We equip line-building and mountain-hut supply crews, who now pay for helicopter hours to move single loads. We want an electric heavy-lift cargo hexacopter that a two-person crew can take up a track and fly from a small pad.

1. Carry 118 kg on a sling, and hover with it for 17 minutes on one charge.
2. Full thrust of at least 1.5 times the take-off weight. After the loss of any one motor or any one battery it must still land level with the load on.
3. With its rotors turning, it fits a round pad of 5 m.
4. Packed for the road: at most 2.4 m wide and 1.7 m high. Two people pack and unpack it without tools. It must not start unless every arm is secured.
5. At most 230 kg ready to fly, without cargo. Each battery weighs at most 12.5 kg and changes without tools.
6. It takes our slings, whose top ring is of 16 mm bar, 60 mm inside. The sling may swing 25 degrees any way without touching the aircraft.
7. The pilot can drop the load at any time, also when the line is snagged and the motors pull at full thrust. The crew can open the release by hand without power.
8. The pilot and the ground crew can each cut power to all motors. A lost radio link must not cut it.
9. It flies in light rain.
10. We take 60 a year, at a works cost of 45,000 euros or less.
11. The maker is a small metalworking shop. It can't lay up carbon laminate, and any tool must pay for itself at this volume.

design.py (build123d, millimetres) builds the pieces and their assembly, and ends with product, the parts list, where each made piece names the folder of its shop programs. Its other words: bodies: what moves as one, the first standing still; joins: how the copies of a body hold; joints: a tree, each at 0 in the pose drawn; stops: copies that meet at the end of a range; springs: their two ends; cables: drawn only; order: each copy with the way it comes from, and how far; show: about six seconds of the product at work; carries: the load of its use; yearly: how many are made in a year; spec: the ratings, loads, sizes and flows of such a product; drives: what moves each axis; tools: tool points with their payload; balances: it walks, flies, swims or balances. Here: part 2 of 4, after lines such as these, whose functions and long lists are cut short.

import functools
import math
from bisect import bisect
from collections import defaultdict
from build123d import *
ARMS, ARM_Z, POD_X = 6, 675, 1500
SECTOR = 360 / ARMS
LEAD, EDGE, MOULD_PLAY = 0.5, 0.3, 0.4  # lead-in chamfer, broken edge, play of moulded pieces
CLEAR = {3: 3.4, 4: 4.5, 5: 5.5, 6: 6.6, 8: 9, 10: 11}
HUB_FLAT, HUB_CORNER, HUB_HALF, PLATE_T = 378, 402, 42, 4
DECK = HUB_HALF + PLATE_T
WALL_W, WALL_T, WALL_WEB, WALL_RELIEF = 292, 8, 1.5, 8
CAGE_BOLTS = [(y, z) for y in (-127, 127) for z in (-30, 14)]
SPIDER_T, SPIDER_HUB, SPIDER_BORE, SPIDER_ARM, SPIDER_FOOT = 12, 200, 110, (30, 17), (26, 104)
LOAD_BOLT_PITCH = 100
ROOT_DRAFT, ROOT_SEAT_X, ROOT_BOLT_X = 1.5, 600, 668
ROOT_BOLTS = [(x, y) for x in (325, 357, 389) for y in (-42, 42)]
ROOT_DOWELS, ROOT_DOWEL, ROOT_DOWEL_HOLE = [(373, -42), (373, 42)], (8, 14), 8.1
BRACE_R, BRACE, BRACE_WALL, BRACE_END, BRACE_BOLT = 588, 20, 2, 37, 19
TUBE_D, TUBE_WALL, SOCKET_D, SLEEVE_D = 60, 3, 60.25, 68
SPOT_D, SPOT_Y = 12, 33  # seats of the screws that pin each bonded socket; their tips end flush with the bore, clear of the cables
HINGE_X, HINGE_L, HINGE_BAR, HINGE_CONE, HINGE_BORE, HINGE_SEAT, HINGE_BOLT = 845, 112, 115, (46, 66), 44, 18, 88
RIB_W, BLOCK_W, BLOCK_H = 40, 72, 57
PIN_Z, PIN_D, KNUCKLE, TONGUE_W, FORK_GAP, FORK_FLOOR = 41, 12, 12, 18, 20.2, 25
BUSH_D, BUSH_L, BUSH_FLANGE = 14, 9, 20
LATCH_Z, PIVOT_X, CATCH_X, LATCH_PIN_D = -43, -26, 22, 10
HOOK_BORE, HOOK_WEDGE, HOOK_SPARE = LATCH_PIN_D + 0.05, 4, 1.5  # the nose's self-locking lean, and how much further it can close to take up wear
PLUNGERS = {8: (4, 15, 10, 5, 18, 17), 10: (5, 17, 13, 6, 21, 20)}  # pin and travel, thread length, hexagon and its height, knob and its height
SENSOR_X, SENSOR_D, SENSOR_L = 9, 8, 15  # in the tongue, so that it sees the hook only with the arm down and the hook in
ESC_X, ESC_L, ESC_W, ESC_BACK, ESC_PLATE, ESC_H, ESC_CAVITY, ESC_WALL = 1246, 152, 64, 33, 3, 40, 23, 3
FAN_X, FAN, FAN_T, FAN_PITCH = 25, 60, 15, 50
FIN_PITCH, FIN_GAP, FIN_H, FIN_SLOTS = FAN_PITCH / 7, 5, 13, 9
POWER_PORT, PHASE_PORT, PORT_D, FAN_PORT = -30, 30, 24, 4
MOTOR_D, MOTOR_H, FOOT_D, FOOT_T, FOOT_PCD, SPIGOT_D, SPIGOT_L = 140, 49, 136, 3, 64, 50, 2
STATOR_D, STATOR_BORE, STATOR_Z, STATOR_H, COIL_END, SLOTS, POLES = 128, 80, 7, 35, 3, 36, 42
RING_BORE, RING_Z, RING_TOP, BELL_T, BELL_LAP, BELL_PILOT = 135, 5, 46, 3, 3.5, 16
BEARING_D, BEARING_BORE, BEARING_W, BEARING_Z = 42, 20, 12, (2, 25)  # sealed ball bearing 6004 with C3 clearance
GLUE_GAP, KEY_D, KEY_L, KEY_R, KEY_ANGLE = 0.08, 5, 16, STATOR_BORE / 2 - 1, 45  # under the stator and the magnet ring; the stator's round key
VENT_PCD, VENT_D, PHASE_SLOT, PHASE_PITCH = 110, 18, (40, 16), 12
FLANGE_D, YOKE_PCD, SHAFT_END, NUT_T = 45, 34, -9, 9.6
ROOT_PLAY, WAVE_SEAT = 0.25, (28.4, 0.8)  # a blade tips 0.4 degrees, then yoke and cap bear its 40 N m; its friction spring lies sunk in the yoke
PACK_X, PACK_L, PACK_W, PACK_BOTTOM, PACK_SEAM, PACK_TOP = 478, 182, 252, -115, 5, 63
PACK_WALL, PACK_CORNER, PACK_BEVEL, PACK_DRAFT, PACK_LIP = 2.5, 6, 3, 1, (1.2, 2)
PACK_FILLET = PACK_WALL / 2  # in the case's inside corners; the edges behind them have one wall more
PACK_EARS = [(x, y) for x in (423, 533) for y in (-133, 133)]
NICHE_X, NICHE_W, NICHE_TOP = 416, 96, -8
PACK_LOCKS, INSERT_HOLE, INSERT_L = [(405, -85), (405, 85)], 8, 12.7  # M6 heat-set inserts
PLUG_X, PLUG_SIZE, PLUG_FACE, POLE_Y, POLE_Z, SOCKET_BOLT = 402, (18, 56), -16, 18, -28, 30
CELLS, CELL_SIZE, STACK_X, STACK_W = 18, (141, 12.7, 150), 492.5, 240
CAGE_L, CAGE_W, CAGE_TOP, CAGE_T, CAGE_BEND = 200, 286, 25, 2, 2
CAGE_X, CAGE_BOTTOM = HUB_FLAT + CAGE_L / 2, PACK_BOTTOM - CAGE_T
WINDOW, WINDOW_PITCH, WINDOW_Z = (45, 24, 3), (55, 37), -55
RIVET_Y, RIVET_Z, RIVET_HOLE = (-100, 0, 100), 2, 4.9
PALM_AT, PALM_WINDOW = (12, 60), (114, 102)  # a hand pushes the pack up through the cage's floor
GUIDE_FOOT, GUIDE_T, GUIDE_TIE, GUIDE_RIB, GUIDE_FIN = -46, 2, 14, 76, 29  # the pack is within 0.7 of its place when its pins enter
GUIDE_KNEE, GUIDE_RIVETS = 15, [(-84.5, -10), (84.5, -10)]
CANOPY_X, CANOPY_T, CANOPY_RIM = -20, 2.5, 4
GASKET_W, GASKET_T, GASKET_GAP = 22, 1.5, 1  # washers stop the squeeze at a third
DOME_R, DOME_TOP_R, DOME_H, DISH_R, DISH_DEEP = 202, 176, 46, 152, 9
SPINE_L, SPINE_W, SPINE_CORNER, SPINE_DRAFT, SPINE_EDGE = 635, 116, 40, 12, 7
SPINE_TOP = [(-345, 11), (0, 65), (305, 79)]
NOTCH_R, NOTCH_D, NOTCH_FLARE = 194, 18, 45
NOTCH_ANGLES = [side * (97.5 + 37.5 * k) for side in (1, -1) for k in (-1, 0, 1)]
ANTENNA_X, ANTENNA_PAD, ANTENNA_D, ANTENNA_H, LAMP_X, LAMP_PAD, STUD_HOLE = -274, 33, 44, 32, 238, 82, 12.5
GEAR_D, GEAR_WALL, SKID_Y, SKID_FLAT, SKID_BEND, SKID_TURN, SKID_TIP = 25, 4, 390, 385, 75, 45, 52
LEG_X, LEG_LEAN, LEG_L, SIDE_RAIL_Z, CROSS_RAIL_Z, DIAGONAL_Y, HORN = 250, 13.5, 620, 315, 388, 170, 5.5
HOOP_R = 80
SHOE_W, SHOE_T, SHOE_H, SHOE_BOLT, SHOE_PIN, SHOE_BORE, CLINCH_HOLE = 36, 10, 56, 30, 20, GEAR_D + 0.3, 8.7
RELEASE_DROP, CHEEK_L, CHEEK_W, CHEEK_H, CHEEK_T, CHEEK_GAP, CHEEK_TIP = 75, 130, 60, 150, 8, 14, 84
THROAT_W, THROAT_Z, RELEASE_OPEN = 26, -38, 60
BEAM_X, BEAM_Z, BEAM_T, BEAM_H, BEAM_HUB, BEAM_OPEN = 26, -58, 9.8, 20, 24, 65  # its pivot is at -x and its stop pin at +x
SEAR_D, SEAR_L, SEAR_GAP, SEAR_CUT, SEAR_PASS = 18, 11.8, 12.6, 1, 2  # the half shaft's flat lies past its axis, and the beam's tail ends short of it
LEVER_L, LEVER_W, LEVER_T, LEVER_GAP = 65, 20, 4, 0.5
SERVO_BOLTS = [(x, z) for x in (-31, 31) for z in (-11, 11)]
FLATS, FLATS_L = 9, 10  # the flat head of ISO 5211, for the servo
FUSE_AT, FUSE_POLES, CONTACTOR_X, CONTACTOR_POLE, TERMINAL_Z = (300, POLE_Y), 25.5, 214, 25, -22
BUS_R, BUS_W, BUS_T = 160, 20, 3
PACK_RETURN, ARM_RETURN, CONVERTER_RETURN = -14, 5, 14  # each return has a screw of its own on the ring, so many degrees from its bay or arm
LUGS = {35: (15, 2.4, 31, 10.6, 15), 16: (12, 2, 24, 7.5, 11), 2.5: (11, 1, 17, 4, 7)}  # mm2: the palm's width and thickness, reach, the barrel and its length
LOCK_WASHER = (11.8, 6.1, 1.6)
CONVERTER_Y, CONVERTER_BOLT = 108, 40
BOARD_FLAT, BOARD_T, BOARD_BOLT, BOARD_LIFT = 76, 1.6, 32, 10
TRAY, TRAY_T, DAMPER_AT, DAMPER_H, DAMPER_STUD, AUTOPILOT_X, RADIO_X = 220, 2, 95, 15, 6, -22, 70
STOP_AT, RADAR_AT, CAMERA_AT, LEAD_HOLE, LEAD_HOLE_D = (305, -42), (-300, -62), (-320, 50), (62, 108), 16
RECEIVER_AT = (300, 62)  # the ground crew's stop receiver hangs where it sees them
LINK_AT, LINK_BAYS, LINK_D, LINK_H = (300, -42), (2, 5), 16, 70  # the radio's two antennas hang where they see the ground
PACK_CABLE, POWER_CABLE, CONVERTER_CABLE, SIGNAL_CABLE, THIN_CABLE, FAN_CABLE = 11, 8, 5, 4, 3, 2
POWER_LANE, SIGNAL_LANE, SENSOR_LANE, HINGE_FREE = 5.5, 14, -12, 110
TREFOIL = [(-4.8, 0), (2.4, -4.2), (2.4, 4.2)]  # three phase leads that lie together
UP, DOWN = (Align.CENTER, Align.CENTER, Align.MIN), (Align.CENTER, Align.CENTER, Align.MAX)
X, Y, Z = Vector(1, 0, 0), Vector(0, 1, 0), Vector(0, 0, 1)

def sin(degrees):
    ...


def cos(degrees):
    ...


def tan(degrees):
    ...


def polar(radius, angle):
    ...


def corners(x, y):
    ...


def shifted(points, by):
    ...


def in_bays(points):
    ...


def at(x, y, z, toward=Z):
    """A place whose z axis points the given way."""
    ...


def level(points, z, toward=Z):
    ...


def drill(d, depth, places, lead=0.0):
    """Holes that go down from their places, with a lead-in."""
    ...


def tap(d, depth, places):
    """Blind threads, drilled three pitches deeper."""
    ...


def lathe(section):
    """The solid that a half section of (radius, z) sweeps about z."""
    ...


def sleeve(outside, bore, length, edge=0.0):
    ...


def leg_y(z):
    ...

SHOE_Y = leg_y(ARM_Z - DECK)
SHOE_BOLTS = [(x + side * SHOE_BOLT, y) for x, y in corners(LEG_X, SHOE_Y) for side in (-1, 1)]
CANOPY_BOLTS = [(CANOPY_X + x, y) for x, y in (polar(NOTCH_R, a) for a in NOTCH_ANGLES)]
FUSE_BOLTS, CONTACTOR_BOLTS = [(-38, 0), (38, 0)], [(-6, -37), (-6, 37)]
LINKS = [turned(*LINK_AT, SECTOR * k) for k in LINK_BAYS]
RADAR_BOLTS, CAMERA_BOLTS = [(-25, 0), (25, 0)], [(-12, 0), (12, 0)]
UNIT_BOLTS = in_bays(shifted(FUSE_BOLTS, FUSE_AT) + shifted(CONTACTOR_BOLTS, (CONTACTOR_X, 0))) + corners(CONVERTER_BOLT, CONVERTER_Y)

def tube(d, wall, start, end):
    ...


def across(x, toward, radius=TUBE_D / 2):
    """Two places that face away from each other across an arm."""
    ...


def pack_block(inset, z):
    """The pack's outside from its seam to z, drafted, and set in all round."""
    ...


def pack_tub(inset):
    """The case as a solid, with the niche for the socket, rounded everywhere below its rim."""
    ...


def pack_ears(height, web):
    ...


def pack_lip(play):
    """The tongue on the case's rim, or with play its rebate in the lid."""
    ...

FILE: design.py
def make_pack_case():
    with BuildPart() as case:
        add(pack_tub(0))
        add(pack_ears(-4, 6))
        add(pack_tub(PACK_WALL), mode=Mode.SUBTRACT)
        add(pack_lip(0))
        with Locations(*level(PACK_LOCKS, PACK_BOTTOM + 1)):
            Cone(7.5, 7.2, INSERT_L + PACK_WALL, align=UP)
        fillet([edge for root in case.faces().filter_by(Plane.XY).sort_by(Axis.Z)[1].inner_wires() for edge in root.edges()], PACK_FILLET)
        drill(INSERT_HOLE, INSERT_L + 1, level(PACK_LOCKS, PACK_BOTTOM, -Z))
        drill(4, 4, level(PACK_EARS, PACK_SEAM))
        with Locations((PLUG_X, 0, NICHE_TOP)):
            Box(PLUG_SIZE[0] + 0.2, PLUG_SIZE[1] + 0.2, PACK_WALL, align=UP, mode=Mode.SUBTRACT)
    return case.part


def pack_cap(inset):
    with BuildPart() as cap:
        add(pack_block(inset, PACK_TOP - inset))
        chamfer(cap.faces().sort_by(Axis.Z)[-1].edges(), PACK_BEVEL - 0.6 * inset)
    return cap.part


def make_pack_lid():
    with BuildPart() as lid:
        add(pack_cap(0))
        add(pack_ears(13, 2.2))
        add(pack_cap(PACK_WALL), mode=Mode.SUBTRACT)
        add(pack_lip(0.15), mode=Mode.SUBTRACT)
        drill(2.8, 11, level(PACK_EARS, PACK_SEAM, -Z))
    return lid.part


STACK_Z = PACK_BOTTOM + PACK_WALL
PAD_Z, PAD_SIZE = STACK_Z + CELL_SIZE[2] + 17, (120, 220)
PAD_T, PAD_RIM, PAD_CORNER = 8, 12, 15  # the lid squeezes it to 6


def make_pack_pad():
    with BuildPart() as pad:
        with BuildSketch():
            RectangleRounded(*PAD_SIZE, PAD_CORNER)
            offset(amount=-PAD_RIM, mode=Mode.SUBTRACT)
        extrude(amount=PAD_T)
    return pad.part


def cage_wall(which):
    """One wall's flat part, with x along the wall and y the height."""
    width = (CAGE_L if which == "side" else CAGE_W) - 2 * (CAGE_T + CAGE_BEND)
    foot = CAGE_BOTTOM + CAGE_T + CAGE_BEND
    with BuildSketch() as wall:
        with Locations((0, (foot + CAGE_TOP) / 2)):
            Rectangle(width, CAGE_TOP - foot)
        fillet(wall.vertices().group_by(Axis.Y)[-1], 3)
        if which == "back":
            with Locations((0, POLE_Z)):
                RectangleRounded(78, 30, 3, mode=Mode.SUBTRACT)
            with Locations((0, WINDOW_Z - WINDOW_PITCH[1])), GridLocations(WINDOW_PITCH[0], 0, 5, 1):
                RectangleRounded(*WINDOW, mode=Mode.SUBTRACT)
            with Locations(*CAGE_BOLTS):
                Circle(CLEAR[5] / 2, mode=Mode.SUBTRACT)
        else:
            with Locations((0, WINDOW_Z)), GridLocations(*WINDOW_PITCH, 3 if which == "side" else 5, 3):
                RectangleRounded(*WINDOW, mode=Mode.SUBTRACT)
        if which == "front":
            with Locations(*[(y, RIVET_Z) for y in RIVET_Y]):
                Circle(RIVET_HOLE / 2, mode=Mode.SUBTRACT)
        if which == "side":
            with Locations(*GUIDE_RIVETS):
                Circle(RIVET_HOLE / 2, mode=Mode.SUBTRACT)
    return wall.sketch


def cage_floor():
    with BuildSketch() as floor:
        Rectangle(CAGE_L - 2 * (CAGE_T + CAGE_BEND), CAGE_W - 2 * (CAGE_T + CAGE_BEND))
        with Locations(PALM_AT, (PALM_AT[0], -PALM_AT[1])):
            RectangleRounded(*PALM_WINDOW, 15, mode=Mode.SUBTRACT)
        with Locations(*shifted(PACK_LOCKS, (-CAGE_X, 0))):
            Circle(CLEAR[6] / 2, mode=Mode.SUBTRACT)
    return floor.sketch


CAGE_WALLS = [("front", 0, CAGE_L, CAGE_W), ("side", 90, CAGE_W, CAGE_L), ("back", 180, CAGE_L, CAGE_W), ("side", 270, CAGE_W, CAGE_L)]


def cage_panel(outline, wall=True):
    """The floor or a wall, under z = 0, with the edges of its windows and of a wall's rim broken."""
    with BuildPart() as panel:
        extrude(outline, amount=CAGE_T, dir=-Z)
        faces = panel.faces().filter_by(Plane.XY)
        windows = [edge for face in faces for hole in face.inner_wires() if len(hole.edges()) > 1 for edge in hole.edges()]
        rims = [edge for face in faces for edge in face.outer_wire().edges().sort_by(Axis.Y)[1:]]
        chamfer(windows + rims * wall, EDGE)
    return panel.part


def make_cage():
    """A folded lattice tray, centred on x = 0."""
    outer = CAGE_T + CAGE_BEND
    with BuildPart() as cage:
        add(Pos(0, 0, CAGE_BOTTOM + CAGE_T) * cage_panel(cage_floor(), wall=False))
        for which, angle, across, along in CAGE_WALLS:
            facing = Plane.YZ.rotated((0, 0, angle))
            add(facing.offset(across / 2) * cage_panel(cage_wall(which)))
            with BuildSketch(Plane.XZ.rotated((0, 0, angle))), Locations((across / 2 - outer, CAGE_BOTTOM + outer)):
                Circle(outer)
                Circle(CAGE_BEND, mode=Mode.SUBTRACT)
                Rectangle(outer, outer, align=(Align.MIN, Align.MAX), mode=Mode.INTERSECT)
            extrude(amount=along / 2 - outer, both=True)
    return cage.part


def make_pack_guide():
    """Lies on the inside of the cage's wall at +y. Two ribs bear on the pack's side and two fins on its ends; their ramps lead it in."""
    end, side = CAGE_L / 2 - CAGE_T - MOULD_PLAY, CAGE_W / 2 - CAGE_T
    fin, rib, wall = PACK_L / 2 + MOULD_PLAY, PACK_W / 2 + MOULD_PLAY, Plane.XZ.offset(-side)
    with BuildPart() as guide:
        with BuildSketch(wall):
            Polygon((0, GUIDE_FOOT), (end, GUIDE_FOOT), (end, CAGE_TOP), (GUIDE_RIB - GUIDE_T, CAGE_TOP), (GUIDE_RIB - GUIDE_T, GUIDE_FOOT + GUIDE_TIE), (0, GUIDE_FOOT + GUIDE_TIE), align=None)
        extrude(amount=GUIDE_T)
        with BuildSketch(wall.offset(GUIDE_T)):
            Polygon((fin, GUIDE_FOOT), (fin + GUIDE_T, GUIDE_FOOT), (fin + GUIDE_T, GUIDE_KNEE), (end, CAGE_TOP), (end - GUIDE_T, CAGE_TOP), (fin, GUIDE_KNEE), align=None)
        extrude(amount=GUIDE_FIN - GUIDE_T, taper=0.5)
        with BuildPart():
            with BuildSketch(wall.offset(GUIDE_T)), Locations((GUIDE_RIB, (GUIDE_FOOT + CAGE_TOP) / 2)):
                Rectangle(GUIDE_T, CAGE_TOP - GUIDE_FOOT)
            extrude(amount=side - GUIDE_T - rib, taper=0.5)
            with BuildSketch(Plane.YZ):
                Polygon((rib, PACK_SEAM), (side - GUIDE_T, CAGE_TOP), (rib, CAGE_TOP), align=None)
            extrude(amount=end, mode=Mode.SUBTRACT)
        mirror(about=Plane.YZ)
        drill(RIVET_HOLE, GUIDE_T, [at(x, side, z, Y) for x, z in GUIDE_RIVETS])
    return guide.part


# Canopy

def canopy_outline():
    with BuildSketch() as outline:
        with Locations((CANOPY_X, 0)):
            Circle(DOME_R + CANOPY_RIM)
            RectangleRounded(SPINE_L + 2 * CANOPY_RIM, SPINE_W + 2 * CANOPY_RIM, SPINE_CORNER + CANOPY_RIM)
        fillet([v for v in outline.vertices() if abs(math.hypot(v.X - CANOPY_X, v.Y) - DOME_R - CANOPY_RIM) < 0.01 and abs(v.Y) > 1], 10)
    return outline.sketch


def canopy_body(inset):
    """The dished dome, the spine and its two pads as one solid, set in all round."""
    slant = math.degrees(math.atan((DOME_R - DOME_TOP_R) / DOME_H))
    with BuildPart() as dome:
        with BuildSketch(Plane.XZ) as section:
            top, floor, edge = DOME_H - inset, DOME_H - DISH_DEEP - inset, inset * tan(20)
            Polygon((0, 0), (DOME_R - inset / cos(slant), 0), (DOME_R - inset / cos(slant) - top * tan(slant), top), (DISH_R + edge, top), (DISH_R - DISH_DEEP / tan(40) + edge, floor), (0, floor), align=None)
            fillet(section.vertices().group_by(Axis.Y)[-1], 8 - inset)
        revolve(axis=Axis.Z)
        for angle in NOTCH_ANGLES:
            with BuildSketch(Plane.XY.rotated((0, 0, angle)).offset(CANOPY_T - inset)) as notch:
                apex = NOTCH_R - (NOTCH_D / 2 + inset) / sin(NOTCH_FLARE)
                Polygon((apex, 0), (apex + 60, -60 * tan(NOTCH_FLARE)), (apex + 60, 60 * tan(NOTCH_FLARE)), align=None)
                fillet(notch.vertices().sort_by(Axis.X)[0], NOTCH_D / 2 + inset)
            extrude(amount=DOME_H + 2, taper=-4, mode=Mode.SUBTRACT)
    with BuildPart() as spine:
        side = inset / cos(SPINE_DRAFT)
        with BuildSketch(), Locations((CANOPY_X, 0)):
            RectangleRounded(SPINE_L - 2 * side, SPINE_W - 2 * side, SPINE_CORNER - side)
        extrude(amount=LAMP_PAD + 5, taper=SPINE_DRAFT)
        with BuildSketch(Plane.XZ):
            with BuildLine():
                ridge = ThreePointArc(*[(x, z - inset) for x, z in SPINE_TOP])
                Polyline(ridge @ 1, (SPINE_TOP[-1][0], 0), (SPINE_TOP[0][0], 0), ridge @ 0)
            make_face()
        extrude(amount=SPINE_W, both=True, mode=Mode.INTERSECT)
        fillet(spine.faces().sort_by(Axis.Z)[-1].edges(), SPINE_EDGE - inset)
    with BuildPart() as body:
        add(spine.part)
        with Locations((CANOPY_X, 0)):
            add(dome.part)
        for x, z, d in ((ANTENNA_X, ANTENNA_PAD, ANTENNA_D + 8), (LAMP_X, LAMP_PAD, ANTENNA_D - 4)):
            with BuildPart() as pad:
                with Locations((x, 0, z - inset)):
                    Cone(d / 2 - inset * tan(30) + 18 * tan(30), d / 2 - inset * tan(30), 18, align=DOWN)
                fillet(pad.edges().sort_by(Axis.Z)[-1], 6 - inset)
    return body.part


@functools.cache
def make_canopy():
    with BuildPart() as canopy:
        add(canopy_body(0))
        extrude(canopy_outline(), amount=CANOPY_T)
        add(canopy_body(CANOPY_T), mode=Mode.SUBTRACT)
        drill(CLEAR[4], CANOPY_T, level(CANOPY_BOLTS, CANOPY_T))
        drill(STUD_HOLE, 10, [at(ANTENNA_X, 0, ANTENNA_PAD), at(LAMP_X, 0, LAMP_PAD)])
    return canopy.part


def make_canopy_gasket():
    with BuildPart() as gasket:
        with BuildSketch():
            add(canopy_outline())
            offset(amount=-GASKET_W, mode=Mode.SUBTRACT)
        extrude(amount=GASKET_T)
        drill(10.4, GASKET_T, level(CANOPY_BOLTS, GASKET_T))
    return gasket.part


# Landing gear

def skid_path():
    bend_end = Vector(SKID_FLAT + SKID_BEND * sin(SKID_TURN), 0, SKID_BEND * (1 - cos(SKID_TURN)))
    with BuildLine() as path:
        Line((-SKID_FLAT, 0, 0), (SKID_FLAT, 0, 0))
        for side in (-1, 1):
            bend = TangentArc((side * SKID_FLAT, 0, 0), (side * bend_end.X, 0, bend_end.Z), tangent=(side, 0, 0))
            Line(bend @ 1, bend @ 1 + (bend % 1) * SKID_TIP)
    return Wire(path.edges())


def bent_tube(path):
    with BuildPart() as bar:
        with BuildSketch(Plane(path @ 0, z_dir=path % 0)):
            Circle(GEAR_D / 2)
            Circle(GEAR_D / 2 - GEAR_WALL, mode=Mode.SUBTRACT)
        sweep(path=path)
    return bar.part


def make_skid():
    return bent_tube(skid_path())


def make_sling_hoop():
    """Two of these, butt-welded at x = 0, take the diagonal round the sling."""
    with BuildLine() as path:
        CenterArc((0, 0), HOOP_R, -90, 180)
    return bent_tube(Wire(path.edges()))


def rail(half, start_lean, end_lean):
    """A tube along x, notched for the tubes that cross its axis at -half and +half and lean from z by these angles."""
    with BuildPart() as bar:
        add(tube(GEAR_D, GEAR_WALL, -half - GEAR_D, half + GEAR_D))
        for side, lean in ((-1, start_lean), (1, end_lean)):
            with Locations(Location((side * half, 0, 0), (0, lean, 0))):
                Cylinder(GEAR_D / 2, 4 * GEAR_D, mode=Mode.SUBTRACT)
                with Locations((side * (2 * GEAR_D - HORN), 0, 0)):
                    Box(4 * GEAR_D, 4 * GEAR_D, 4 * GEAR_D, mode=Mode.SUBTRACT)
    return bar.part


DIAGONAL_ANGLE = math.degrees(math.atan2(DIAGONAL_Y, LEG_X))
SIDE_RAIL, CROSS_RAIL, DIAGONAL = (LEG_X, 0, 0), (leg_y(CROSS_RAIL_Z), LEG_LEAN, -LEG_LEAN), ((math.hypot(LEG_X, DIAGONAL_Y) - HOOP_R) / 2, 0, DIAGONAL_ANGLE)


def make_side_rail():
    return rail(*SIDE_RAIL)


def make_cross_rail():
    return rail(*CROSS_RAIL)


def make_diagonal():
    return rail(*DIAGONAL)


def make_leg():
    """Rises along x from the skid's axis, which lies along z."""
    with BuildPart() as leg:
        add(tube(GEAR_D, GEAR_WALL, HORN, LEG_L))
        Cylinder(GEAR_D / 2, 2 * GEAR_D, mode=Mode.SUBTRACT)
        drill(CLEAR[6], GEAR_D, [at(LEG_L - SHOE_PIN, 0, GEAR_D / 2)])
    return leg.part


LEG_DOWN = Vector(0, sin(LEG_LEAN), -cos(LEG_LEAN))
LEG_END = LEG_DOWN * ((ARM_Z - DECK - GEAR_D / 2) / cos(LEG_LEAN) - LEG_L)  # in the socket's frame
SHOE_PIN_AT = LEG_END + LEG_DOWN * SHOE_PIN


def make_leg_socket():
    """Hangs under the bottom plate; the leg leans out toward +y."""
    with BuildPart() as shoe:
        with BuildSketch(), Locations((0, 7)):
            RectangleRounded(2 * SHOE_BOLT + 22, SHOE_W + 14, 16)
        extrude(amount=-SHOE_T)
        with BuildSketch(), Locations((0, 7)):
            RectangleRounded(SHOE_W, SHOE_W + 14, 9)
        extrude(amount=-SHOE_H)
        drill(SHOE_BORE, SHOE_H, [at(*(LEG_END + LEG_DOWN * SHOE_H), LEG_DOWN)])
        drill(CLEAR[6], SHOE_W, [at(SHOE_W / 2, SHOE_PIN_AT.Y, SHOE_PIN_AT.Z, X)])
        drill(CLEAR[6], SHOE_T, level([(-SHOE_BOLT, 0), (SHOE_BOLT, 0)], 0))
    return shoe.part


# Load release

BEAM_PIVOT, BEAM_STOP = (-BEAM_X, BEAM_Z), (BEAM_X, BEAM_Z)
CHEEK_BOLTS = [(side * LOAD_BOLT_PITCH / 2, (LOAD_BOLT_PITCH - CHEEK_GAP) / 2) for side in (-1, 1)]


def make_release_cheek():
    """An angle with its corner on the x axis; the long leg, along z, hangs down."""
    with BuildPart() as cheek:
        Box(CHEEK_L, CHEEK_W, CHEEK_T, align=(Align.CENTER, Align.MIN, Align.MIN))
        with BuildSketch(Plane.XZ):
            Polygon((-CHEEK_L / 2, 0), (CHEEK_L / 2, 0), (CHEEK_L / 2, RELEASE_DROP), (CHEEK_TIP / 2, CHEEK_H), (-CHEEK_TIP / 2, CHEEK_H), (-CHEEK_L / 2, RELEASE_DROP), align=None)
            with Locations((0, CHEEK_H)):
                SlotCenterToCenter(2 * (CHEEK_H - RELEASE_DROP + THROAT_Z), THROAT_W, rotation=90, mode=Mode.SUBTRACT)
        extrude(amount=-CHEEK_T)
        drill(BUSH_D, CHEEK_T, [at(0, 0, RELEASE_DROP, -Y)])
        drill(LATCH_PIN_D, CHEEK_T, [at(x, 0, RELEASE_DROP - z, -Y) for x, z in (BEAM_PIVOT, BEAM_STOP)])
        drill(4, CHEEK_T, [at(x, 0, RELEASE_DROP + z, -Y) for x, z in SERVO_BOLTS])
        drill(CLEAR[10], CHEEK_T, level(CHEEK_BOLTS, CHEEK_T))
    return cheek.part


def make_release_beam():
    """A claw on its pivot. The sling on its finger swings it open as soon as the half shaft lets its tail pass; three times the payload bend it with 140 MPa."""
    hub, pin, span = BEAM_HUB / 2, LATCH_PIN_D / 2, 2 * BEAM_X
    top, lip, front = BEAM_H / 2, -pin - 0.1, span - pin - 2  # the lip under the stop pin ends the way up
    x, z = polar(span, BEAM_OPEN)
    lean = math.degrees(math.atan2(z - top, x - hub) + math.asin(pin / math.hypot(x - hub, z - top)))  # the tail's edge, which ends the way down on the same pin
    tip = (hub - BEAM_Z / tan(lean), top - BEAM_Z)
    with BuildPart() as beam:
        with BuildSketch(Plane.XZ) as flat, Locations(BEAM_PIVOT):
            Polygon((0, -top), (span + pin - 1, -top), (span + pin - 1, lip), (front, lip), (front, top), (hub, top), tip, (tip[0] - 10, tip[1]), polar(hub, 165), align=None)
            fillet([flat.vertices().sort_by_distance((*spot, 0))[0] for spot in shifted([(front, lip), (front, top), (hub, top)], BEAM_PIVOT)], 4.5)
            Circle(hub)
            fillet(flat.vertices().filter_by(lambda v: abs(v.Y - BEAM_Z + top) < 0.01 and v.X < 0), 6)
            Circle(math.hypot(*BEAM_PIVOT) - SEAR_PASS, mode=Mode.INTERSECT)
        extrude(amount=BEAM_T / 2, both=True)
        drill(SEAR_D + 0.04, BEAM_T, [at(0, BEAM_T / 2, 0, Y)])  # the tail's seat presses straight at the shaft's axis, and can't turn it
        drill(HOOK_BORE, BEAM_T, [at(-BEAM_X, BEAM_T / 2, BEAM_Z, Y)])
    return beam.part


RELEASE_SHAFT = (PIN_D - 0.04, CHEEK_GAP / 2 + CHEEK_T)  # diameter, and from the middle to a cheek's outside
LEVER_SEAT = -RELEASE_SHAFT[1] - LEVER_GAP
SHAFT_ENDS = (LEVER_SEAT - LEVER_T + 0.2, RELEASE_SHAFT[1] + FLATS_L)


def make_release_shaft():
    """The sear: a collar cut down to less than half, between two journals, with flats for the servo and the hand lever."""
    low, high = SHAFT_ENDS
    with BuildPart() as shaft:
        with Locations((0, 0, low)):
            Cylinder(RELEASE_SHAFT[0] / 2, high - low, align=UP)
        chamfer(shaft.edges().filter_by(GeomType.CIRCLE), LEAD)
        Cylinder(SEAR_D / 2, SEAR_L)
        with Locations((0, -SEAR_CUT, 0)):
            Box(SEAR_D, SEAR_D, SEAR_GAP, align=(Align.CENTER, Align.MIN, Align.CENTER), mode=Mode.SUBTRACT)
        for z, align in ((RELEASE_SHAFT[1], UP), (LEVER_SEAT, DOWN)):
            with Locations(*[(0, side * (FLATS + PIN_D) / 2, z) for side in (-1, 1)]):
                Box(PIN_D, PIN_D, FLATS_L, align=align, mode=Mode.SUBTRACT)
        tap(6, 10, [at(0, 0, low, -Z)])
    return shaft.part


def make_release_lever():
    """Turns the sear by hand, against the dead servo's gearing."""
    with BuildPart() as lever:
        with BuildSketch(), Locations((-LEVER_L / 2, 0)):
            SlotCenterToCenter(LEVER_L, LEVER_W)
        extrude(amount=LEVER_T)
        with BuildSketch():
            Circle(PIN_D / 2 + 0.1)
            Rectangle(2 * PIN_D, FLATS + 0.2, mode=Mode.INTERSECT)
        extrude(amount=LEVER_T, mode=Mode.SUBTRACT)
        drill(8, LEVER_T, [at(-LEVER_L, 0, LEVER_T)])  # for a pull cord
    return lever.part


# Electrics

LINK_ENDS = [(CONTACTOR_X + CONTACTOR_POLE, FUSE_AT[1]), (FUSE_AT[0] - FUSE_POLES, FUSE_AT[1])]
LINK_L = LINK_ENDS[1][0] - LINK_ENDS[0][0]
PACK_RETURNS = [SECTOR * k + PACK_RETURN for k in range(ARMS)]
ARM_RETURNS = [SECTOR * (k + 0.5) + side * ARM_RETURN for k in range(ARMS) for side in (-1, 1)]
CONVERTER_RETURNS = [SECTOR * k + CONVERTER_RETURN for k in (1, 4)]
RING_STUDS = [polar(BUS_R, angle) for angle in PACK_RETURNS + ARM_RETURNS + CONVERTER_RETURNS]
AUTOPILOT_BOLTS, RADIO_BOLTS = corners(40, 16), [(-22, 0), (22, 0)]


def make_return_ring():
    with BuildPart() as ring:
        add(sleeve(2 * BUS_R + BUS_W, 2 * BUS_R - BUS_W, BUS_T))
        drill(CLEAR[6], BUS_T, level(in_bays([(BUS_R, 0)]), BUS_T))
        drill(CLINCH_HOLE, BUS_T, level(RING_STUDS, BUS_T))
    return ring.part


def make_fuse_link():
    with BuildPart() as link:
        with BuildSketch(), Locations((LINK_L / 2, 0)):
            SlotCenterToCenter(LINK_L, BUS_W)
        extrude(amount=BUS_T)
        drill(CLEAR[6], BUS_T, level([(0, 0), (LINK_L, 0)], BUS_T))
    return link.part


def make_hub_board():
    with BuildPart() as board:
        with BuildSketch():
            RegularPolygon(BOARD_FLAT, 8, major_radius=False, rotation=22.5)
        extrude(amount=BOARD_T)
        drill(3.2, BOARD_T, level(corners(BOARD_BOLT, BOARD_BOLT), BOARD_T))
    return board.part


def make_avionics_tray():
    with BuildPart() as tray:
        with BuildSketch():
            RectangleRounded(TRAY, TRAY, 15)
            with Locations((0, -62), (0, 62)):
                RectangleRounded(160, 56, 15, mode=Mode.SUBTRACT)
        extrude(amount=TRAY_T)
        drill(CLEAR[4], TRAY_T, level(corners(DAMPER_AT, DAMPER_AT), TRAY_T))
        drill(CLEAR[3], TRAY_T, level(shifted(AUTOPILOT_BOLTS, (AUTOPILOT_X, 0)) + shifted(RADIO_BOLTS, (RADIO_X, 0)), TRAY_T))
    return tray.part


# Bought fasteners and bearings

CAP_HEAD = {3: (5.5, 2.5), 4: (7, 3), 5: (8.5, 4), 6: (10, 5), 8: (13, 6), 10: (16, 8)}  # ISO 4762: head, key
BUTTON_HEAD = {3: (5.7, 2), 4: (7.6, 2.5), 5: (9.5, 3), 6: (10.5, 4), 8: (14, 5)}  # ISO 7380: head, key
LOCK_NUT = {6: (10, 5.2, 7), 8: (13, 6.8, 9.2), 10: (16, 8.4, 11.4)}  # ISO 7040: across flats, hexagon, height
SHOULDER_HEAD = {12: (18, 8, 10, 16), 10: (16, 7, 8, 13)}  # ISO 7379: head, its height, thread, its length


def keyed(section, key, top, deep):
    with BuildPart() as screw:
        add(lathe(section))
        with BuildSketch(Plane.XY.offset(top)):
            RegularPolygon(key / 2, 6, major_radius=False)
        extrude(amount=-deep, mode=Mode.SUBTRACT)
    return screw.part


def make_cap_screw(d, length):
    head, key = CAP_HEAD[d]
    return keyed([(0, -length), (d / 2, -length), (d / 2, 0), (head / 2, 0), (head / 2, d), (0, d)], key, d, 0.55 * d)


def make_button_screw(d, length):
    head, key = BUTTON_HEAD[d]
    return keyed([(0, -length), (d / 2, -length), (d / 2, 0), (head / 2, 0), (head / 2, 0.1 * d), (0.42 * head, 0.33 * d), (0.62 * key, 0.55 * d), (0, 0.55 * d)], key, 0.55 * d, 0.35 * d)


def make_shoulder_screw(d, long):
    head, high, thread, length = SHOULDER_HEAD[d]
    return keyed([(0, -length), (thread / 2, -length), (thread / 2, 0), (d / 2 - 0.01, 0), (d / 2 - 0.01, long), (head / 2, long), (head / 2, long + high), (0, long + high)], d / 2, long + high, 0.4 * d)


def make_nut(d, flats, hexagon, height=0):
    with BuildPart() as nut:
        with BuildSketch():
            RegularPolygon(flats / 2, 6, major_radius=False)
        extrude(amount=hexagon)
        if height:
            Cylinder(0.46 * flats, height, align=UP)
        Cylinder(d / 2, max(height, hexagon), align=UP, mode=Mode.SUBTRACT)
    return nut.part


def make_dowel(d, length):
    return lathe([(0, 0), (0.4 * d, 0), (d / 2, d / 10), (d / 2, length - d / 10), (0.4 * d, length), (0, length)])


def make_tapping_screw():
    return lathe([(0, -13), (0.35, -13), (1.75, -10.2), (1.75, 0), (3.3, 0), (3.3, 1.7), (2.2, 2.9), (0, 2.9)])


def make_insert():
    """Drawn without the crests of its knurl, which melt into the boss."""
    return lathe([(3, -INSERT_L), (INSERT_HOLE / 2 - EDGE, -INSERT_L), (INSERT_HOLE / 2 + 0.04, 2 - INSERT_L), (INSERT_HOLE / 2 + 0.04, 0), (3, 0)])


def make_lug(area):
    """A tube terminal for M6: its palm lies on z = 0, and the cable leaves along x."""
    wide, thick, reach, barrel, long = LUGS[area]
    with BuildPart() as lug:
        with BuildSketch():
            Circle(wide / 2)
            Rectangle(wide / 2, wide, align=(Align.MIN, Align.CENTER))
            Circle(3.2, mode=Mode.SUBTRACT)
        extrude(amount=thick)
        for x, across_y, high in ((wide / 2, wide, thick), (reach - long, barrel, barrel), (reach, barrel, barrel)):
            with BuildSketch(Plane.YZ.offset(x)), Locations((0, high / 2)):
                RectangleRounded(across_y, high, 0.45 * high)
        loft(ruled=True)
        drill(0.75 * barrel, long, [at(reach, 0, barrel / 2, X)])
    return lug.part


def make_clinch_nut():
    return lathe([(3, -0.9), (CLINCH_HOLE / 2, -0.9), (CLINCH_HOLE / 2, 0), (5.5, 0), (5.5, 4), (3, 4)])


def make_thumb_screw():
    with BuildPart() as screw:
        add(lathe([(0, -12), (3, -12), (3, 0), (12, 0), (12, 5), (0, 5)]))
        with PolarLocations(12, 18):
            Box(1, 1, 5, rotation=(0, 0, 45), align=UP, mode=Mode.SUBTRACT)
    return screw.part


def make_blind_rivet():
    grip = CAGE_T + BRACE_WALL
    return lathe([(0, -grip - 4.8), (2.6, -grip - 4.8), (3.5, -grip - 1.9), (3.4, -grip), (2.4, -grip), (2.4, 0), (5.05, 0), (5.05, 0.7), (3.2, 1.6), (1.5, 2), (0, 2)])


def make_flanged_bush():
    return lathe([(PIN_D / 2 + 0.01, 1 - BUSH_L), (BUSH_D / 2 + 0.02, 1 - BUSH_L), (BUSH_D / 2 + 0.02, 0), (BUSH_FLANGE / 2, 0), (BUSH_FLANGE / 2, 1), (PIN_D / 2 + 0.01, 1)])


def make_wave_washer():
    """Drawn 0.3 into its seat in the yoke, on which it presses."""
    strip = 0.35
    wave = (WAVE_SEAT[1] + ROOT_PLAY + 0.3 - strip) / 2
    inner, outer = [Edge.make_spline([(*polar(r, 15 * k), wave + wave * cos(45 * k)) for k in range(24)], periodic=True) for r in (7.6, 14)]
    with BuildPart() as washer:
        extrude(Face.make_surface_from_curves(inner, outer), amount=strip, dir=(0, 0, 1))
    return washer.part


def make_bearing_inner():
    return sleeve(27, BEARING_BORE, BEARING_W, LEAD)


def make_bearing_outer():
    return sleeve(BEARING_D, 27.6, BEARING_W, LEAD)


def make_shaft_nut():
    with BuildPart() as nut:
        add(lathe([(10, 0), (13, 0), (13, 0.5), (16, 2), (16, NUT_T), (10, NUT_T)]))
        with PolarLocations(16, 4):
            Box(4, 4, NUT_T, align=UP, mode=Mode.SUBTRACT)
    return nut.part


def make_tube_plug():
    bore = GEAR_D / 2 - GEAR_WALL
    return lathe([(0, 0), (bore - 3, 0), (bore - 3, -13), (bore - 0.5, -13), (bore + 0.3, -11), (bore + 0.3, 0), (GEAR_D / 2, 0), (GEAR_D / 2, 2.5), (GEAR_D / 2 - 1.5, 4), (0, 4)])


def make_grommet(hole, bore, wall):
    """Pushed up through a wall that lies on z = 0: a flange below, a barb with a lead-in above."""
    neck, flange, barb = hole / 2, hole / 2 + 2, hole / 2 + 0.7
    return lathe([(bore / 2, -1.5), (flange, -1.5), (flange, 0), (neck, 0), (neck, wall), (barb, wall), (neck - 0.3, wall + 1.5), (bore / 2, wall + 1.5)])


def make_tube_grommet():
    """As it lies in the top of an arm's tube: flange, neck and barb follow the wall."""
    inside = TUBE_D - 2 * TUBE_WALL
    with BuildPart() as grommet:
        for d, outside, wall in ((PORT_D + 4, TUBE_D + 3, 1.5), (PORT_D, TUBE_D, TUBE_WALL), (PORT_D + 1, inside, 1.5)):
            with BuildPart():
                add(tube(outside, wall, -PORT_D, PORT_D))
                Cylinder(d / 2, TUBE_D, align=UP, mode=Mode.INTERSECT)
        Cylinder(PORT_D / 2 - 1, TUBE_D, align=UP, mode=Mode.SUBTRACT)
    return grommet.part


def make_lead_sleeve():
    return sleeve(FAN_PORT + 0.2, FAN_CABLE + 0.2, ESC_H - FIN_H - ESC_CAVITY)

def make_plunger_body(d):
    pin, long, flats, hexagon, _, _ = PLUNGERS[d]
    with BuildPart() as body:
        add(make_nut(pin, flats, hexagon))
        Cylinder(d / 2, long, align=DOWN)
        Cylinder(pin / 2 + 0.03, 4 * long, mode=Mode.SUBTRACT)
    return body.part


def make_plunger_pin(d):
    pin, long, _, hexagon, knob, high = PLUNGERS[d]
    outline = [(0.31, 0), (0.31, 0.33), (0.5, 0.57), (0.5, 0.75), (0.33, 0.95), (0, 1)]
    return lathe([(0, -long - pin), (pin / 2, -long - pin), (pin / 2, hexagon + 0.3), *[(r * knob, hexagon + 0.3 + z * high) for r, z in outline]])


# Bought electrical units

def make_stator():
    """A 36-tooth stack with a coil on each tooth, and three sockets for the phase leads."""
    with BuildPart() as stator:
        with BuildSketch(Plane.XY.offset(STATOR_Z)):
            Circle(STATOR_D / 2)
            Circle(STATOR_BORE / 2, mode=Mode.SUBTRACT)
            with PolarLocations(STATOR_D / 2, SLOTS, 180 / SLOTS):
                Rectangle(34, 1.6, mode=Mode.SUBTRACT)
        extrude(amount=STATOR_H)
        drill(STATOR_BORE, STATOR_H, [at(0, 0, STATOR_Z, -Z)], LEAD)
        drill(KEY_D + GLUE_GAP, STATOR_H, [at(*polar(KEY_R, KEY_ANGLE), STATOR_Z, -Z)])
        with BuildSketch(Plane.XY.offset(STATOR_Z - COIL_END)), PolarLocations(54.5, SLOTS):
            Rectangle(13, 6.4)
        extrude(amount=STATOR_H + 2 * COIL_END)
        with Locations((0, VENT_PCD / 2)), GridLocations(PHASE_PITCH, 0, 3, 1):
            Cylinder(5, STATOR_Z, align=UP)
    return stator.part


def make_magnet_ring():
    with BuildPart() as ring:
        with Locations((0, 0, RING_Z)):
            add(sleeve(MOTOR_D, RING_BORE, RING_TOP - RING_Z, EDGE))
        with BuildSketch(Plane.XY.offset(STATOR_Z)), PolarLocations(STATOR_D / 2 + 2.5, POLES):
            Rectangle(4, 8.4)
        extrude(amount=STATOR_H)
    return ring.part


MODULE_TERMINAL = 12
POWER_POLES, PHASE_POLES, SIGNAL_POLE = [(POWER_PORT + 2, y) for y in (-POWER_LANE, POWER_LANE)], shifted(TREFOIL, (PHASE_PORT, 0)), (POWER_PORT - 7, 0)


def make_power_module():
    """Board, two rows of transistors against the case's floor, capacitors, and the roots of its leads."""
    with BuildPart() as module:
        with Locations((0, 0, ESC_CAVITY - 6)):
            Box(128, 54, 2, align=UP)
        with Locations((0, 0, ESC_CAVITY)), GridLocations(20, 30, 6, 2):
            Box(15, 16, 4, align=DOWN)
        with Locations(*[at(x, 0, ESC_CAVITY - 12, Y) for x in (-55, -7, 7, 55)]):
            Cylinder(6.3, 44)
        for poles, d in ((POWER_POLES + PHASE_POLES, POWER_CABLE), ([SIGNAL_POLE], SIGNAL_CABLE)):
            with Locations(*level(poles, MODULE_TERMINAL)):
                Cylinder(d / 2, ESC_CAVITY - 6 - MODULE_TERMINAL, align=UP)
    return module.part


def make_fan():
    with BuildPart() as fan:
        with BuildSketch():
            RectangleRounded(FAN, FAN, 4.2)
            Circle(FAN / 2 - 1.5, mode=Mode.SUBTRACT)
        extrude(amount=FAN_T)
        Cylinder(14.5, FAN_T - 0.5, align=UP)
        with PolarLocations(21, 3):
            Box(17, 3.8, 2.4, align=UP)
        with Locations((0, 0, 8.5)), PolarLocations(20, 7):
            Box(14.5, 15, 1.2, rotation=(38, 0, 0))
        drill(4.3, FAN_T, level(corners(FAN_PITCH / 2, FAN_PITCH / 2), FAN_T))
    return fan.part


def make_latch_sensor():
    return lathe([(0, 0), (SENSOR_D / 2, 0), (SENSOR_D / 2, SENSOR_L), (0, SENSOR_L)])


BMS_Z = 22


def make_cell_stack():
    """Eighteen pouch cells between end plates, under their tab plate."""
    length, pitch, height = CELL_SIZE
    with BuildPart() as stack:
        with GridLocations(0, pitch, 1, CELLS):
            Box(length, pitch - 0.8, height, align=UP)
        Box(length - 10, STACK_W, height - 5, align=UP)
        with Locations((0, 0, height)):
            Box(length - 10, CELLS * pitch, PAD_Z - STACK_Z - height, align=UP)
    return stack.part


def make_battery_manager():
    """Sits on the stack's inner face, with x = 0 there."""
    with BuildPart() as board:
        Box(2, 180, 40, align=(Align.MAX, Align.CENTER, Align.MIN))
        with Locations((-2, -55, 20), (-2, 55, 20)):
            Box(5, 50, 26, align=(Align.MAX, Align.CENTER, Align.CENTER))
        with Locations((-2, -POLE_Y, 8), (-2, POLE_Y, 8), (-2, 0, 8)):
            Box(24, 12, 10, align=(Align.MAX, Align.CENTER, Align.MIN))
    return board.part


PLUG_TOP = NICHE_TOP + PACK_WALL + 3


def make_pack_plug():
    with BuildPart() as plug:
        with Locations((0, 0, PLUG_TOP)):
            Box(*PLUG_SIZE, PLUG_TOP - PLUG_FACE - 1, align=DOWN)  # the cage bears the pack, not the socket
            Box(PLUG_SIZE[0] + 3, PLUG_SIZE[1] + 10, 3, align=DOWN)  # the flange lies between the case's fillets
        with Locations(*level([(0, -POLE_Y), (0, POLE_Y)], PLUG_FACE + 1)):
            add(lathe([(0, 0), (4, 0), (4, -14), (2.5, -17), (0, -17)]))
    return plug.part


def make_pack_socket():
    """Its back, at x = 0, is screwed to the side wall."""
    with BuildPart() as socket:
        with Locations((0, 0, POLE_Z)):
            Box(35, 72, 2 * (PLUG_FACE - POLE_Z), align=(Align.MIN, Align.CENTER, Align.CENTER))
        drill(8, 18, level([(PLUG_X - HUB_FLAT, side * POLE_Y) for side in (-1, 1)], PLUG_FACE), 1.5)
        drill(4, 10, [at(0, side * SOCKET_BOLT, POLE_Z, -X) for side in (-1, 1)])
    return socket.part


TERMINAL_H, TERMINAL_DEEP, UNIT_FOOT, CONTACTOR_H = TERMINAL_Z + HUB_HALF, 14, 4, 56
FUSE_TERMINALS, CONTACTOR_TERMINALS = [(-FUSE_POLES, 0), (FUSE_POLES, 0)], [(CONTACTOR_POLE, side * FUSE_AT[1]) for side in (1, -1)]


def make_fuse():
    with BuildPart() as fuse:
        Box(90, 30, UNIT_FOOT, align=UP)
        Box(65, 30, TERMINAL_H, align=UP)
        Box(24, 26, TERMINAL_H + 9, align=UP)
        drill(CLEAR[4], UNIT_FOOT, level(FUSE_BOLTS, UNIT_FOOT))
        drill(6, TERMINAL_DEEP, level(FUSE_TERMINALS, TERMINAL_H))
    return fuse.part


def make_contactor():
    with BuildPart() as contactor:
        with BuildSketch(), Locations((-4, 0)):
            RectangleRounded(34, 58, 10)
        extrude(amount=CONTACTOR_H)
        with Locations((-6, 0)):
            Box(20, 86, UNIT_FOOT, align=UP)
        with Locations((CONTACTOR_POLE - 3, 0)):
            Box(24, 48, TERMINAL_H, align=UP)
        drill(CLEAR[4], UNIT_FOOT, level(CONTACTOR_BOLTS, UNIT_FOOT))
        drill(6, TERMINAL_DEEP, level(CONTACTOR_TERMINALS, TERMINAL_H))
    return contactor.part


def make_insulator():
    with BuildPart() as post:
        Cylinder(9, TERMINAL_H, align=UP)
        drill(6, 9, [at(0, 0, TERMINAL_H), at(0, 0, 0, -Z)])
    return post.part


CONVERTER_H = 22


def make_converter():
    with BuildPart() as converter:
        Box(2 * CONVERTER_BOLT + 12, 30, UNIT_FOOT, align=UP)
        Box(68, 46, CONVERTER_H, align=UP)
        with Locations((0, 0, CONVERTER_H)), GridLocations(6, 0, 7, 1):
            Box(3, 46, 5, align=DOWN, mode=Mode.SUBTRACT)
        drill(CLEAR[4], UNIT_FOOT, level([(-CONVERTER_BOLT, 0), (CONVERTER_BOLT, 0)], UNIT_FOOT))
    return converter.part


def make_damper():
    """Waisted gel between two plates. On four of them the tray rings at 14 Hz upright and 9 Hz sideways, far under the blades' 53 to 73 Hz."""
    waist = [(7.5, 0), (7.5, 1.5), (4, 4.5), (4, DAMPER_H - 6), (7.5, DAMPER_H - 3), (7.5, DAMPER_H)]
    return lathe([(0, -DAMPER_STUD), (2, -DAMPER_STUD), (2, 0), *waist, (2, DAMPER_H), (2, DAMPER_H - 5), (0, DAMPER_H - 5)])


def housing(length, width, height, d, bolts):
    """A closed unit with tapped holes in its foot."""
    with BuildPart() as unit:
        with BuildSketch():
            RectangleRounded(length, width, 4)
        extrude(amount=height)
        drill(d, 7, level(bolts, 0, -Z))
    return unit.part


AUTOPILOT, RADIO, RADAR, CAMERA, RECEIVER = (95, 44, 17), (58, 38, 14), (76, 58, 22), (34, 28, 30), (62, 40, 20)


def make_autopilot():
    with BuildPart() as pilot:
        add(housing(*AUTOPILOT, 3, AUTOPILOT_BOLTS))
        Box(38, 38, AUTOPILOT[2] + 14, align=UP)
    return pilot.part


def make_radio():
    return housing(*RADIO, 3, RADIO_BOLTS)


def make_radar():
    return housing(*RADAR, 4, RADAR_BOLTS)


def make_stop_receiver():
    return housing(*RECEIVER, 4, RADAR_BOLTS)


def make_camera():
    with BuildPart() as camera:
        add(housing(*CAMERA, 4, CAMERA_BOLTS))
        Cylinder(8, CAMERA[2] + 10, align=UP)
    return camera.part


STUD_L = 12


def make_antenna():
    return lathe([(0, -STUD_L), (6, -STUD_L), (6, 0), (ANTENNA_D / 2, 0), (ANTENNA_D / 2, ANTENNA_H - 2), (ANTENNA_D / 2 - 2, ANTENNA_H), (0, ANTENNA_H)])


def make_link_antenna():
    return lathe([(0, -STUD_L), (6, -STUD_L), (6, 0), (LINK_D / 2 + 2, 0), (LINK_D / 2 + 2, 6), (LINK_D / 2, 8), (LINK_D / 2 - 1, LINK_H - 2), (LINK_D / 2 - 3, LINK_H), (0, LINK_H)])


def make_status_lamp():
    return lathe([(0, -STUD_L), (6, -STUD_L), (6, 0), (15, 0), (14, 2.5), (9, 4), (0, 4.5)])


STOP_DEEP = 30


def make_stop_button():
    return lathe([(0, -STOP_DEEP), (7.5, -STOP_DEEP), (7.5, -10), (8, -10), (8, 0), (10, 0), (10, 5), (6, 5), (6, 13), (15, 13), (15, 22), (10, 26), (0, 27)])


SERVO_L = 66


def make_servo_case():
    with BuildPart() as case:
        Box(74, 46, UNIT_FOOT, align=UP)
        Box(52, 46, SERVO_L, align=UP)
        drill(CLEAR[4], UNIT_FOOT, level(SERVO_BOLTS, UNIT_FOOT))
        drill(20.1, 14, [at(0, 0, 0, -Z)])
    return case.part


def make_servo_output():
    with BuildPart() as output:
        with BuildSketch(Plane.XY.offset(0.2)):
            Circle(10)
        extrude(amount=13.7)
        with BuildSketch():
            Circle(PIN_D / 2 + 0.05)
            Rectangle(2 * PIN_D, FLATS + 0.06, mode=Mode.INTERSECT)
        extrude(amount=FLATS_L + 1, mode=Mode.SUBTRACT)
    return output.part


# Assembly. Each copy is placed once, in the order of fitting, on the body that carries it. Every screw without a lock nut gets thread locker.

PLACES, BODIES = defaultdict(list), defaultdict(list, frame=[])
JOINS, JOINTS, STOPS, DRIVES, SPRINGS, CABLES, ORDER = [], [], [], [], [], [], []
HUB = Pos(0, 0, ARM_Z)
ARM_FRAMES = [HUB * Rot(0, 0, SECTOR * (k + 0.5)) for k in range(ARMS)]
BAY_FRAMES = [HUB * Rot(0, 0, SECTOR * k) for k in range(ARMS)]
SIDES = {"upper": Location(), "lower": Rot(180, 0, 0)}  # the lower drive is the upper one, turned about the arm


def point(frame, x=0, y=0, z=0):
    return [round(v, 3) for v in (frame * Pos(x, y, z)).position]


def way(frame, direction=Z):
    return [round(v, 5) for v in (frame * Pos(Vector(direction).normalized())).position - frame.position]


def copy(piece, place, body="frame"):
    PLACES[piece].append(place)
    BODIES[body].append(f"{piece}-{len(PLACES[piece])}")
    return BODIES[body][-1]


def step(steps, copies, direction, travel):
    steps.append({"put": copies, "from": direction, "travel": travel} if steps else {"put": copies})


def fit(steps, piece, place, travel, body="frame", toward=Z):
    """Puts one copy on, from the side that its own axis points to."""
    name = copy(piece, place, body)
    step(steps, [name], way(place, toward), travel)
    return name


def fit_all(steps, piece, frame, places, travel, body="frame", toward=Z):
    names = [copy(piece, frame * place, body) for place in places]
    step(steps, names, way(frame * places[0], toward), travel)
    return names


def screw(steps, kind, d, length, frame, places, body="frame"):
    return fit_all(steps, f"{kind} screw M{d}x{length}", frame, places, length + 1, body)


def fit_group(steps, name, group, direction, travel):
    steps.append({"group": name, "steps": group})
    steps.append({"put": [f"@{name}"], "from": direction, "travel": travel})


def pin_socket(steps, frame, x, toward, body="frame"):
    for place in across(x, toward, SPOT_Y):
        screw(steps, "Button", 5, 6, frame, [place], body)


def shoulder_pin(steps, frame, d, x, z, body, side=1, long=RIB_W):
    """The shoulder runs through both cheeks, and the nut bears on its end."""
    pin = fit(steps, f"Shoulder screw {d}x{long}", frame * at(x, -side * long / 2, z, side * Y), long + 18, body)
    fit(steps, f"Lock nut M{SHOULDER_HEAD[d][2]}", frame * at(x, -side * long / 2, z, -side * Y), 18, body)
    return pin


def index_plunger(name, piece, d, seat, stand):
    """A plunger with its lock nut, on a slide of its own; its hexagon stands so far off the seat."""
    plunger = [copy(f"{piece} body", seat * Pos(0, 0, stand)), copy(f"{piece} pin", seat * Pos(0, 0, stand), name)]
    steps = [{"put": plunger}]
    fit(steps, f"Thin nut M{d}x1", seat, 24, toward=-Z)
    fit_group(ORDER, name, steps, way(seat), 24)
    JOINTS.append({"name": name, "type": "slide", "on": "frame", "moves": name, "at": point(seat), "axis": way(seat), "range": [0, PLUNGERS[d][0]], "holds_by": plunger})


def build_gear():
    gear, legs, cross = [], {}, {}
    frames = {1: Location(), -1: Rot(0, 0, 180)}
    leaning = {side: frame * Pos(0, SKID_Y, GEAR_D / 2) * Rot(LEG_LEAN, 0, 0) for side, frame in frames.items()}
    slant = Pos(0, 0, CROSS_RAIL_Z) * Rot(0, 0, -DIAGONAL_ANGLE)
    hoops = {end: fit(gear, "Sling hoop", frame * slant, 20, toward=X) for end, frame in frames.items()}
    JOINS.append([*hoops.values(), "weld"])  # TIG, all round; the finished frame is aged
    for end, frame in frames.items():
        diagonal = fit(gear, "Diagonal", frame * slant * Pos(HOOP_R + DIAGONAL[0], 0, 0) * Rot(90, 0, 0), 30, toward=X)
        cross[end] = fit(gear, "Cross rail", frame * Pos(LEG_X, 0, CROSS_RAIL_Z) * Rot(0, 0, 90), 30, toward=-Y)
        JOINS.extend([[hoops[end], diagonal, "weld"], [cross[end], diagonal, "weld"]])
    for side, frame in frames.items():
        ladder = []
        rung = fit(ladder, "Side rail", leaning[side] * Pos(0, 0, (SIDE_RAIL_Z - GEAR_D / 2) / cos(LEG_LEAN)), 0)
        for end in (1, -1):
            legs[side, end] = fit(ladder, "Leg", leaning[side] * Pos(end * LEG_X, 0, 0) * Rot(0, -90, 0), 30, toward=-end * Z)
        skid = copy("Skid", frame * Pos(0, SKID_Y, GEAR_D / 2))
        step(ladder, [skid], way(leaning[side], -Z), 30)
        JOINS.extend([legs[side, end], other, "weld"] for end in (1, -1) for other in (rung, skid, cross[side * end]))
        fit_group(gear, f"ladder {side}", ladder, way(frame, Y), 40)
    path = skid_path()
    for k, (side, frame) in enumerate(frames.items(), 1):
        for t, out in ((0, -1), (1, 1)):
            plug = fit(gear, "Tube plug", frame * Pos(0, SKID_Y, GEAR_D / 2) * Location(Plane(path @ t, z_dir=(path % t) * out)), 15)
            JOINS.append([plug, f"Skid-{k}", "press"])
        for end in (1, -1):
            shoe = frame * Pos(end * LEG_X, SHOE_Y, ARM_Z - DECK)
            fit(gear, "Leg socket", shoe, SHOE_H, toward=-LEG_DOWN)
            screw(gear, "Cap", 6, 45, shoe, [at(end * SHOE_W / 2, SHOE_PIN_AT.Y, SHOE_PIN_AT.Z, end * X)])
            fit(gear, "Lock nut M6", shoe * at(-end * SHOE_W / 2, SHOE_PIN_AT.Y, SHOE_PIN_AT.Z, -end * X), 12)
    fit_group(ORDER, "landing gear", gear, [0, 0, -1], 150)
    screw(ORDER, "Cap", 6, 20, HUB, level(SHOE_BOLTS, -DECK - SHOE_T, -Z))


def build_stub(k, frame):
    """Root, inner tube and hinge fork, bonded and pinned in a jig."""
    stub, end, hinge = [], [], frame * Pos(HINGE_X, 0, 0)
    root = fit(stub, "Arm root", frame, 0)
    for side in (1, -1):
        places = level(ROOT_DOWELS, side * (DECK - ROOT_DOWEL[1]), side * Z)
        JOINS.extend([dowel, root, "press"] for dowel in fit_all(stub, "Dowel {}x{}".format(*ROOT_DOWEL), frame, places, ROOT_DOWEL[1]))
    inner = fit(stub, "Inner tube", frame, 95, toward=X)
    fork = fit(end, "Hinge fork", hinge, 0)
    liner = fit(end, "Hinge liner", hinge * Rot(0, 0, 180) * at(0, 0, 0, X), HINGE_L + 2)
    fit_group(stub, f"fork {k}", end, way(frame, X), 100)
    JOINS.extend([[inner, root, "glue"], [inner, fork, "glue"], [liner, fork, "glue"]])
    pin_socket(stub, frame, ROOT_BOLT_X, Z)
    pin_socket(stub, hinge, -HINGE_BOLT, Y)
    fit_group(ORDER, f"stub {k}", stub, [0, 0, 1], 20)
    screw(ORDER, "Button", 6, 16, frame, level(ROOT_BOLTS[2:], -DECK, -Z))


def build_bay_wall(k, frame):
    wall, outside = [], frame * Pos(HUB_FLAT, 0, 0)
    fit(wall, "Side wall", outside, 0)
    fit(wall, "Pack socket", outside, 10, toward=X)
    screw(wall, "Cap", 4, 16, outside, [at(-WALL_T, side * SOCKET_BOLT, POLE_Z, -X) for side in (-1, 1)])
    fit_group(ORDER, f"wall {k}", wall, [0, 0, 1], 90)


RING_TOP_Z = TERMINAL_Z + BUS_T


def lug_at(area, x, y, z, heading, hanging=False):
    """A lug that lies on z, with its barrel above its palm or hanging below."""
    return Pos(x, y, z) * Rot(0, 0, heading) * (Pos(0, 0, LUGS[area][1]) * Rot(180, 0, 0) if hanging else Location())


def ring_lug(area, angle, heading):
    return lug_at(area, *polar(BUS_R, angle), RING_TOP_Z, heading)


# Each lug in the frame of its bay or arm. A contactor's two feeds lie back to back.
FUSE_IN, CONTACTOR_OUT = (FUSE_AT[0] + FUSE_POLES, FUSE_AT[1]), (CONTACTOR_X + CONTACTOR_POLE, -FUSE_AT[1])
PACK_LUGS = [lug_at(35, *FUSE_IN, TERMINAL_Z, 0, hanging=True), ring_lug(35, PACK_RETURN, PACK_RETURN)]
FEED_LUGS = {"upper": lug_at(16, *CONTACTOR_OUT, TERMINAL_Z, -90, hanging=True), "lower": lug_at(16, *CONTACTOR_OUT, TERMINAL_Z + LUGS[16][1], -90)}
RETURN_LUGS = {"upper": ring_lug(16, ARM_RETURN, 0), "lower": ring_lug(16, -ARM_RETURN, 0)}
CONVERTER_LUG = ring_lug(2.5, CONVERTER_RETURN, 180 + CONVERTER_RETURN)


def terminals(points, z):
    """Spring washers and screws on stacks that end at z."""
    fit_all(ORDER, "Spring washer M6", HUB, level(points, z), 10)
    screw(ORDER, "Button", 6, 16, HUB, level(points, z + LOCK_WASHER[2]))


def connect_power():
    """With the hub still open and the arms on trestles. Each finished terminal is sealed with varnish."""
    for area, frames, lugs in ((35, BAY_FRAMES, PACK_LUGS), (16, BAY_FRAMES, FEED_LUGS.values()), (16, ARM_FRAMES, RETURN_LUGS.values()), (2.5, BAY_FRAMES[1::3], [CONVERTER_LUG])):
        for lug in lugs:
            step(ORDER, [copy(f"Cable lug {area}", frame * lug) for frame in frames], [0, 0, 1], 20)
    terminals(in_bays([FUSE_IN]), TERMINAL_Z + LUGS[35][1])
    terminals(in_bays([CONTACTOR_OUT]), TERMINAL_Z + 2 * LUGS[16][1])
    for area, angles in ((35, PACK_RETURNS), (16, ARM_RETURNS), (2.5, CONVERTER_RETURNS)):
        terminals([polar(BUS_R, angle) for angle in angles], RING_TOP_Z + LUGS[area][1])


def build_power():
    floor, bus = HUB * Pos(0, 0, -HUB_HALF), []
    fit_all(ORDER, "Insulator", floor, level(in_bays([(BUS_R, 0)]), 0), 10)
    screw(ORDER, "Button", 6, 10, HUB, level(in_bays([(BUS_R, 0)]), -DECK, -Z))
    ring = fit(bus, "Return ring", HUB * Pos(0, 0, TERMINAL_Z), 0)
    JOINS.extend([nut, ring, "press"] for nut in fit_all(bus, "Clinch nut M6", HUB, level(RING_STUDS, TERMINAL_Z, -Z), 10))
    fit_group(ORDER, "ring", bus, [0, 0, 1], 10)
    screw(ORDER, "Button", 6, 10, HUB, level(in_bays([(BUS_R, 0)]), RING_TOP_Z))
    fit_all(ORDER, "Fuse", floor, [Rot(0, 0, SECTOR * k) * Pos(*FUSE_AT, 0) for k in range(ARMS)], 10)
    fit_all(ORDER, "Contactor", floor, [Rot(0, 0, SECTOR * k) * Pos(CONTACTOR_X, 0, 0) for k in range(ARMS)], 10)
    fit_all(ORDER, "Converter", floor, level([(0, -CONVERTER_Y), (0, CONVERTER_Y)], 0), 10)
    screw(ORDER, "Cap", 4, 8, floor, level(UNIT_BOLTS, UNIT_FOOT))
    fit_all(ORDER, "Fuse link", HUB, [Rot(0, 0, SECTOR * k) * Pos(*LINK_ENDS[0], TERMINAL_Z) for k in range(ARMS)], 10)
    terminals(in_bays(LINK_ENDS), TERMINAL_Z + BUS_T)
    bolts = corners(BOARD_BOLT, BOARD_BOLT)
    fit_all(ORDER, "Board spacer", floor, level(bolts, 0), 10)
    screw(ORDER, "Button", 3, 8, HUB, level(bolts, -DECK, -Z))
    fit(ORDER, "Hub board", floor * Pos(0, 0, BOARD_LIFT), 10)
    screw(ORDER, "Button", 3, 6, floor, level(bolts, BOARD_LIFT + BOARD_T))
    for unit, spot, bolts in (("Terrain radar", RADAR_AT, RADAR_BOLTS), ("Camera", CAMERA_AT, CAMERA_BOLTS), ("Stop receiver", RECEIVER_AT, RADAR_BOLTS)):
        fit(ORDER, unit, HUB * at(*spot, -DECK, -Z), 10)
        screw(ORDER, "Cap", 4, 10, floor, level(shifted(bolts, spot), 0))
    fit_all(ORDER, "Link antenna", HUB, level(LINKS, -DECK, -Z), STUD_L + 2)
    fit_all(ORDER, "Thin nut M12x1", floor, level(LINKS, 0), STUD_L)
    fit(ORDER, "Servo grommet", HUB * Pos(*LEAD_HOLE, -DECK), 10, toward=-Z)
    fit(ORDER, "Stop button", HUB * at(*STOP_AT, -DECK, -Z), STOP_DEEP + 2)
    fit(ORDER, "Stop button nut", floor * Pos(*STOP_AT, 0), STOP_DEEP)


RELEASE = HUB * Pos(0, 0, -DECK - SPIDER_T - RELEASE_DROP)
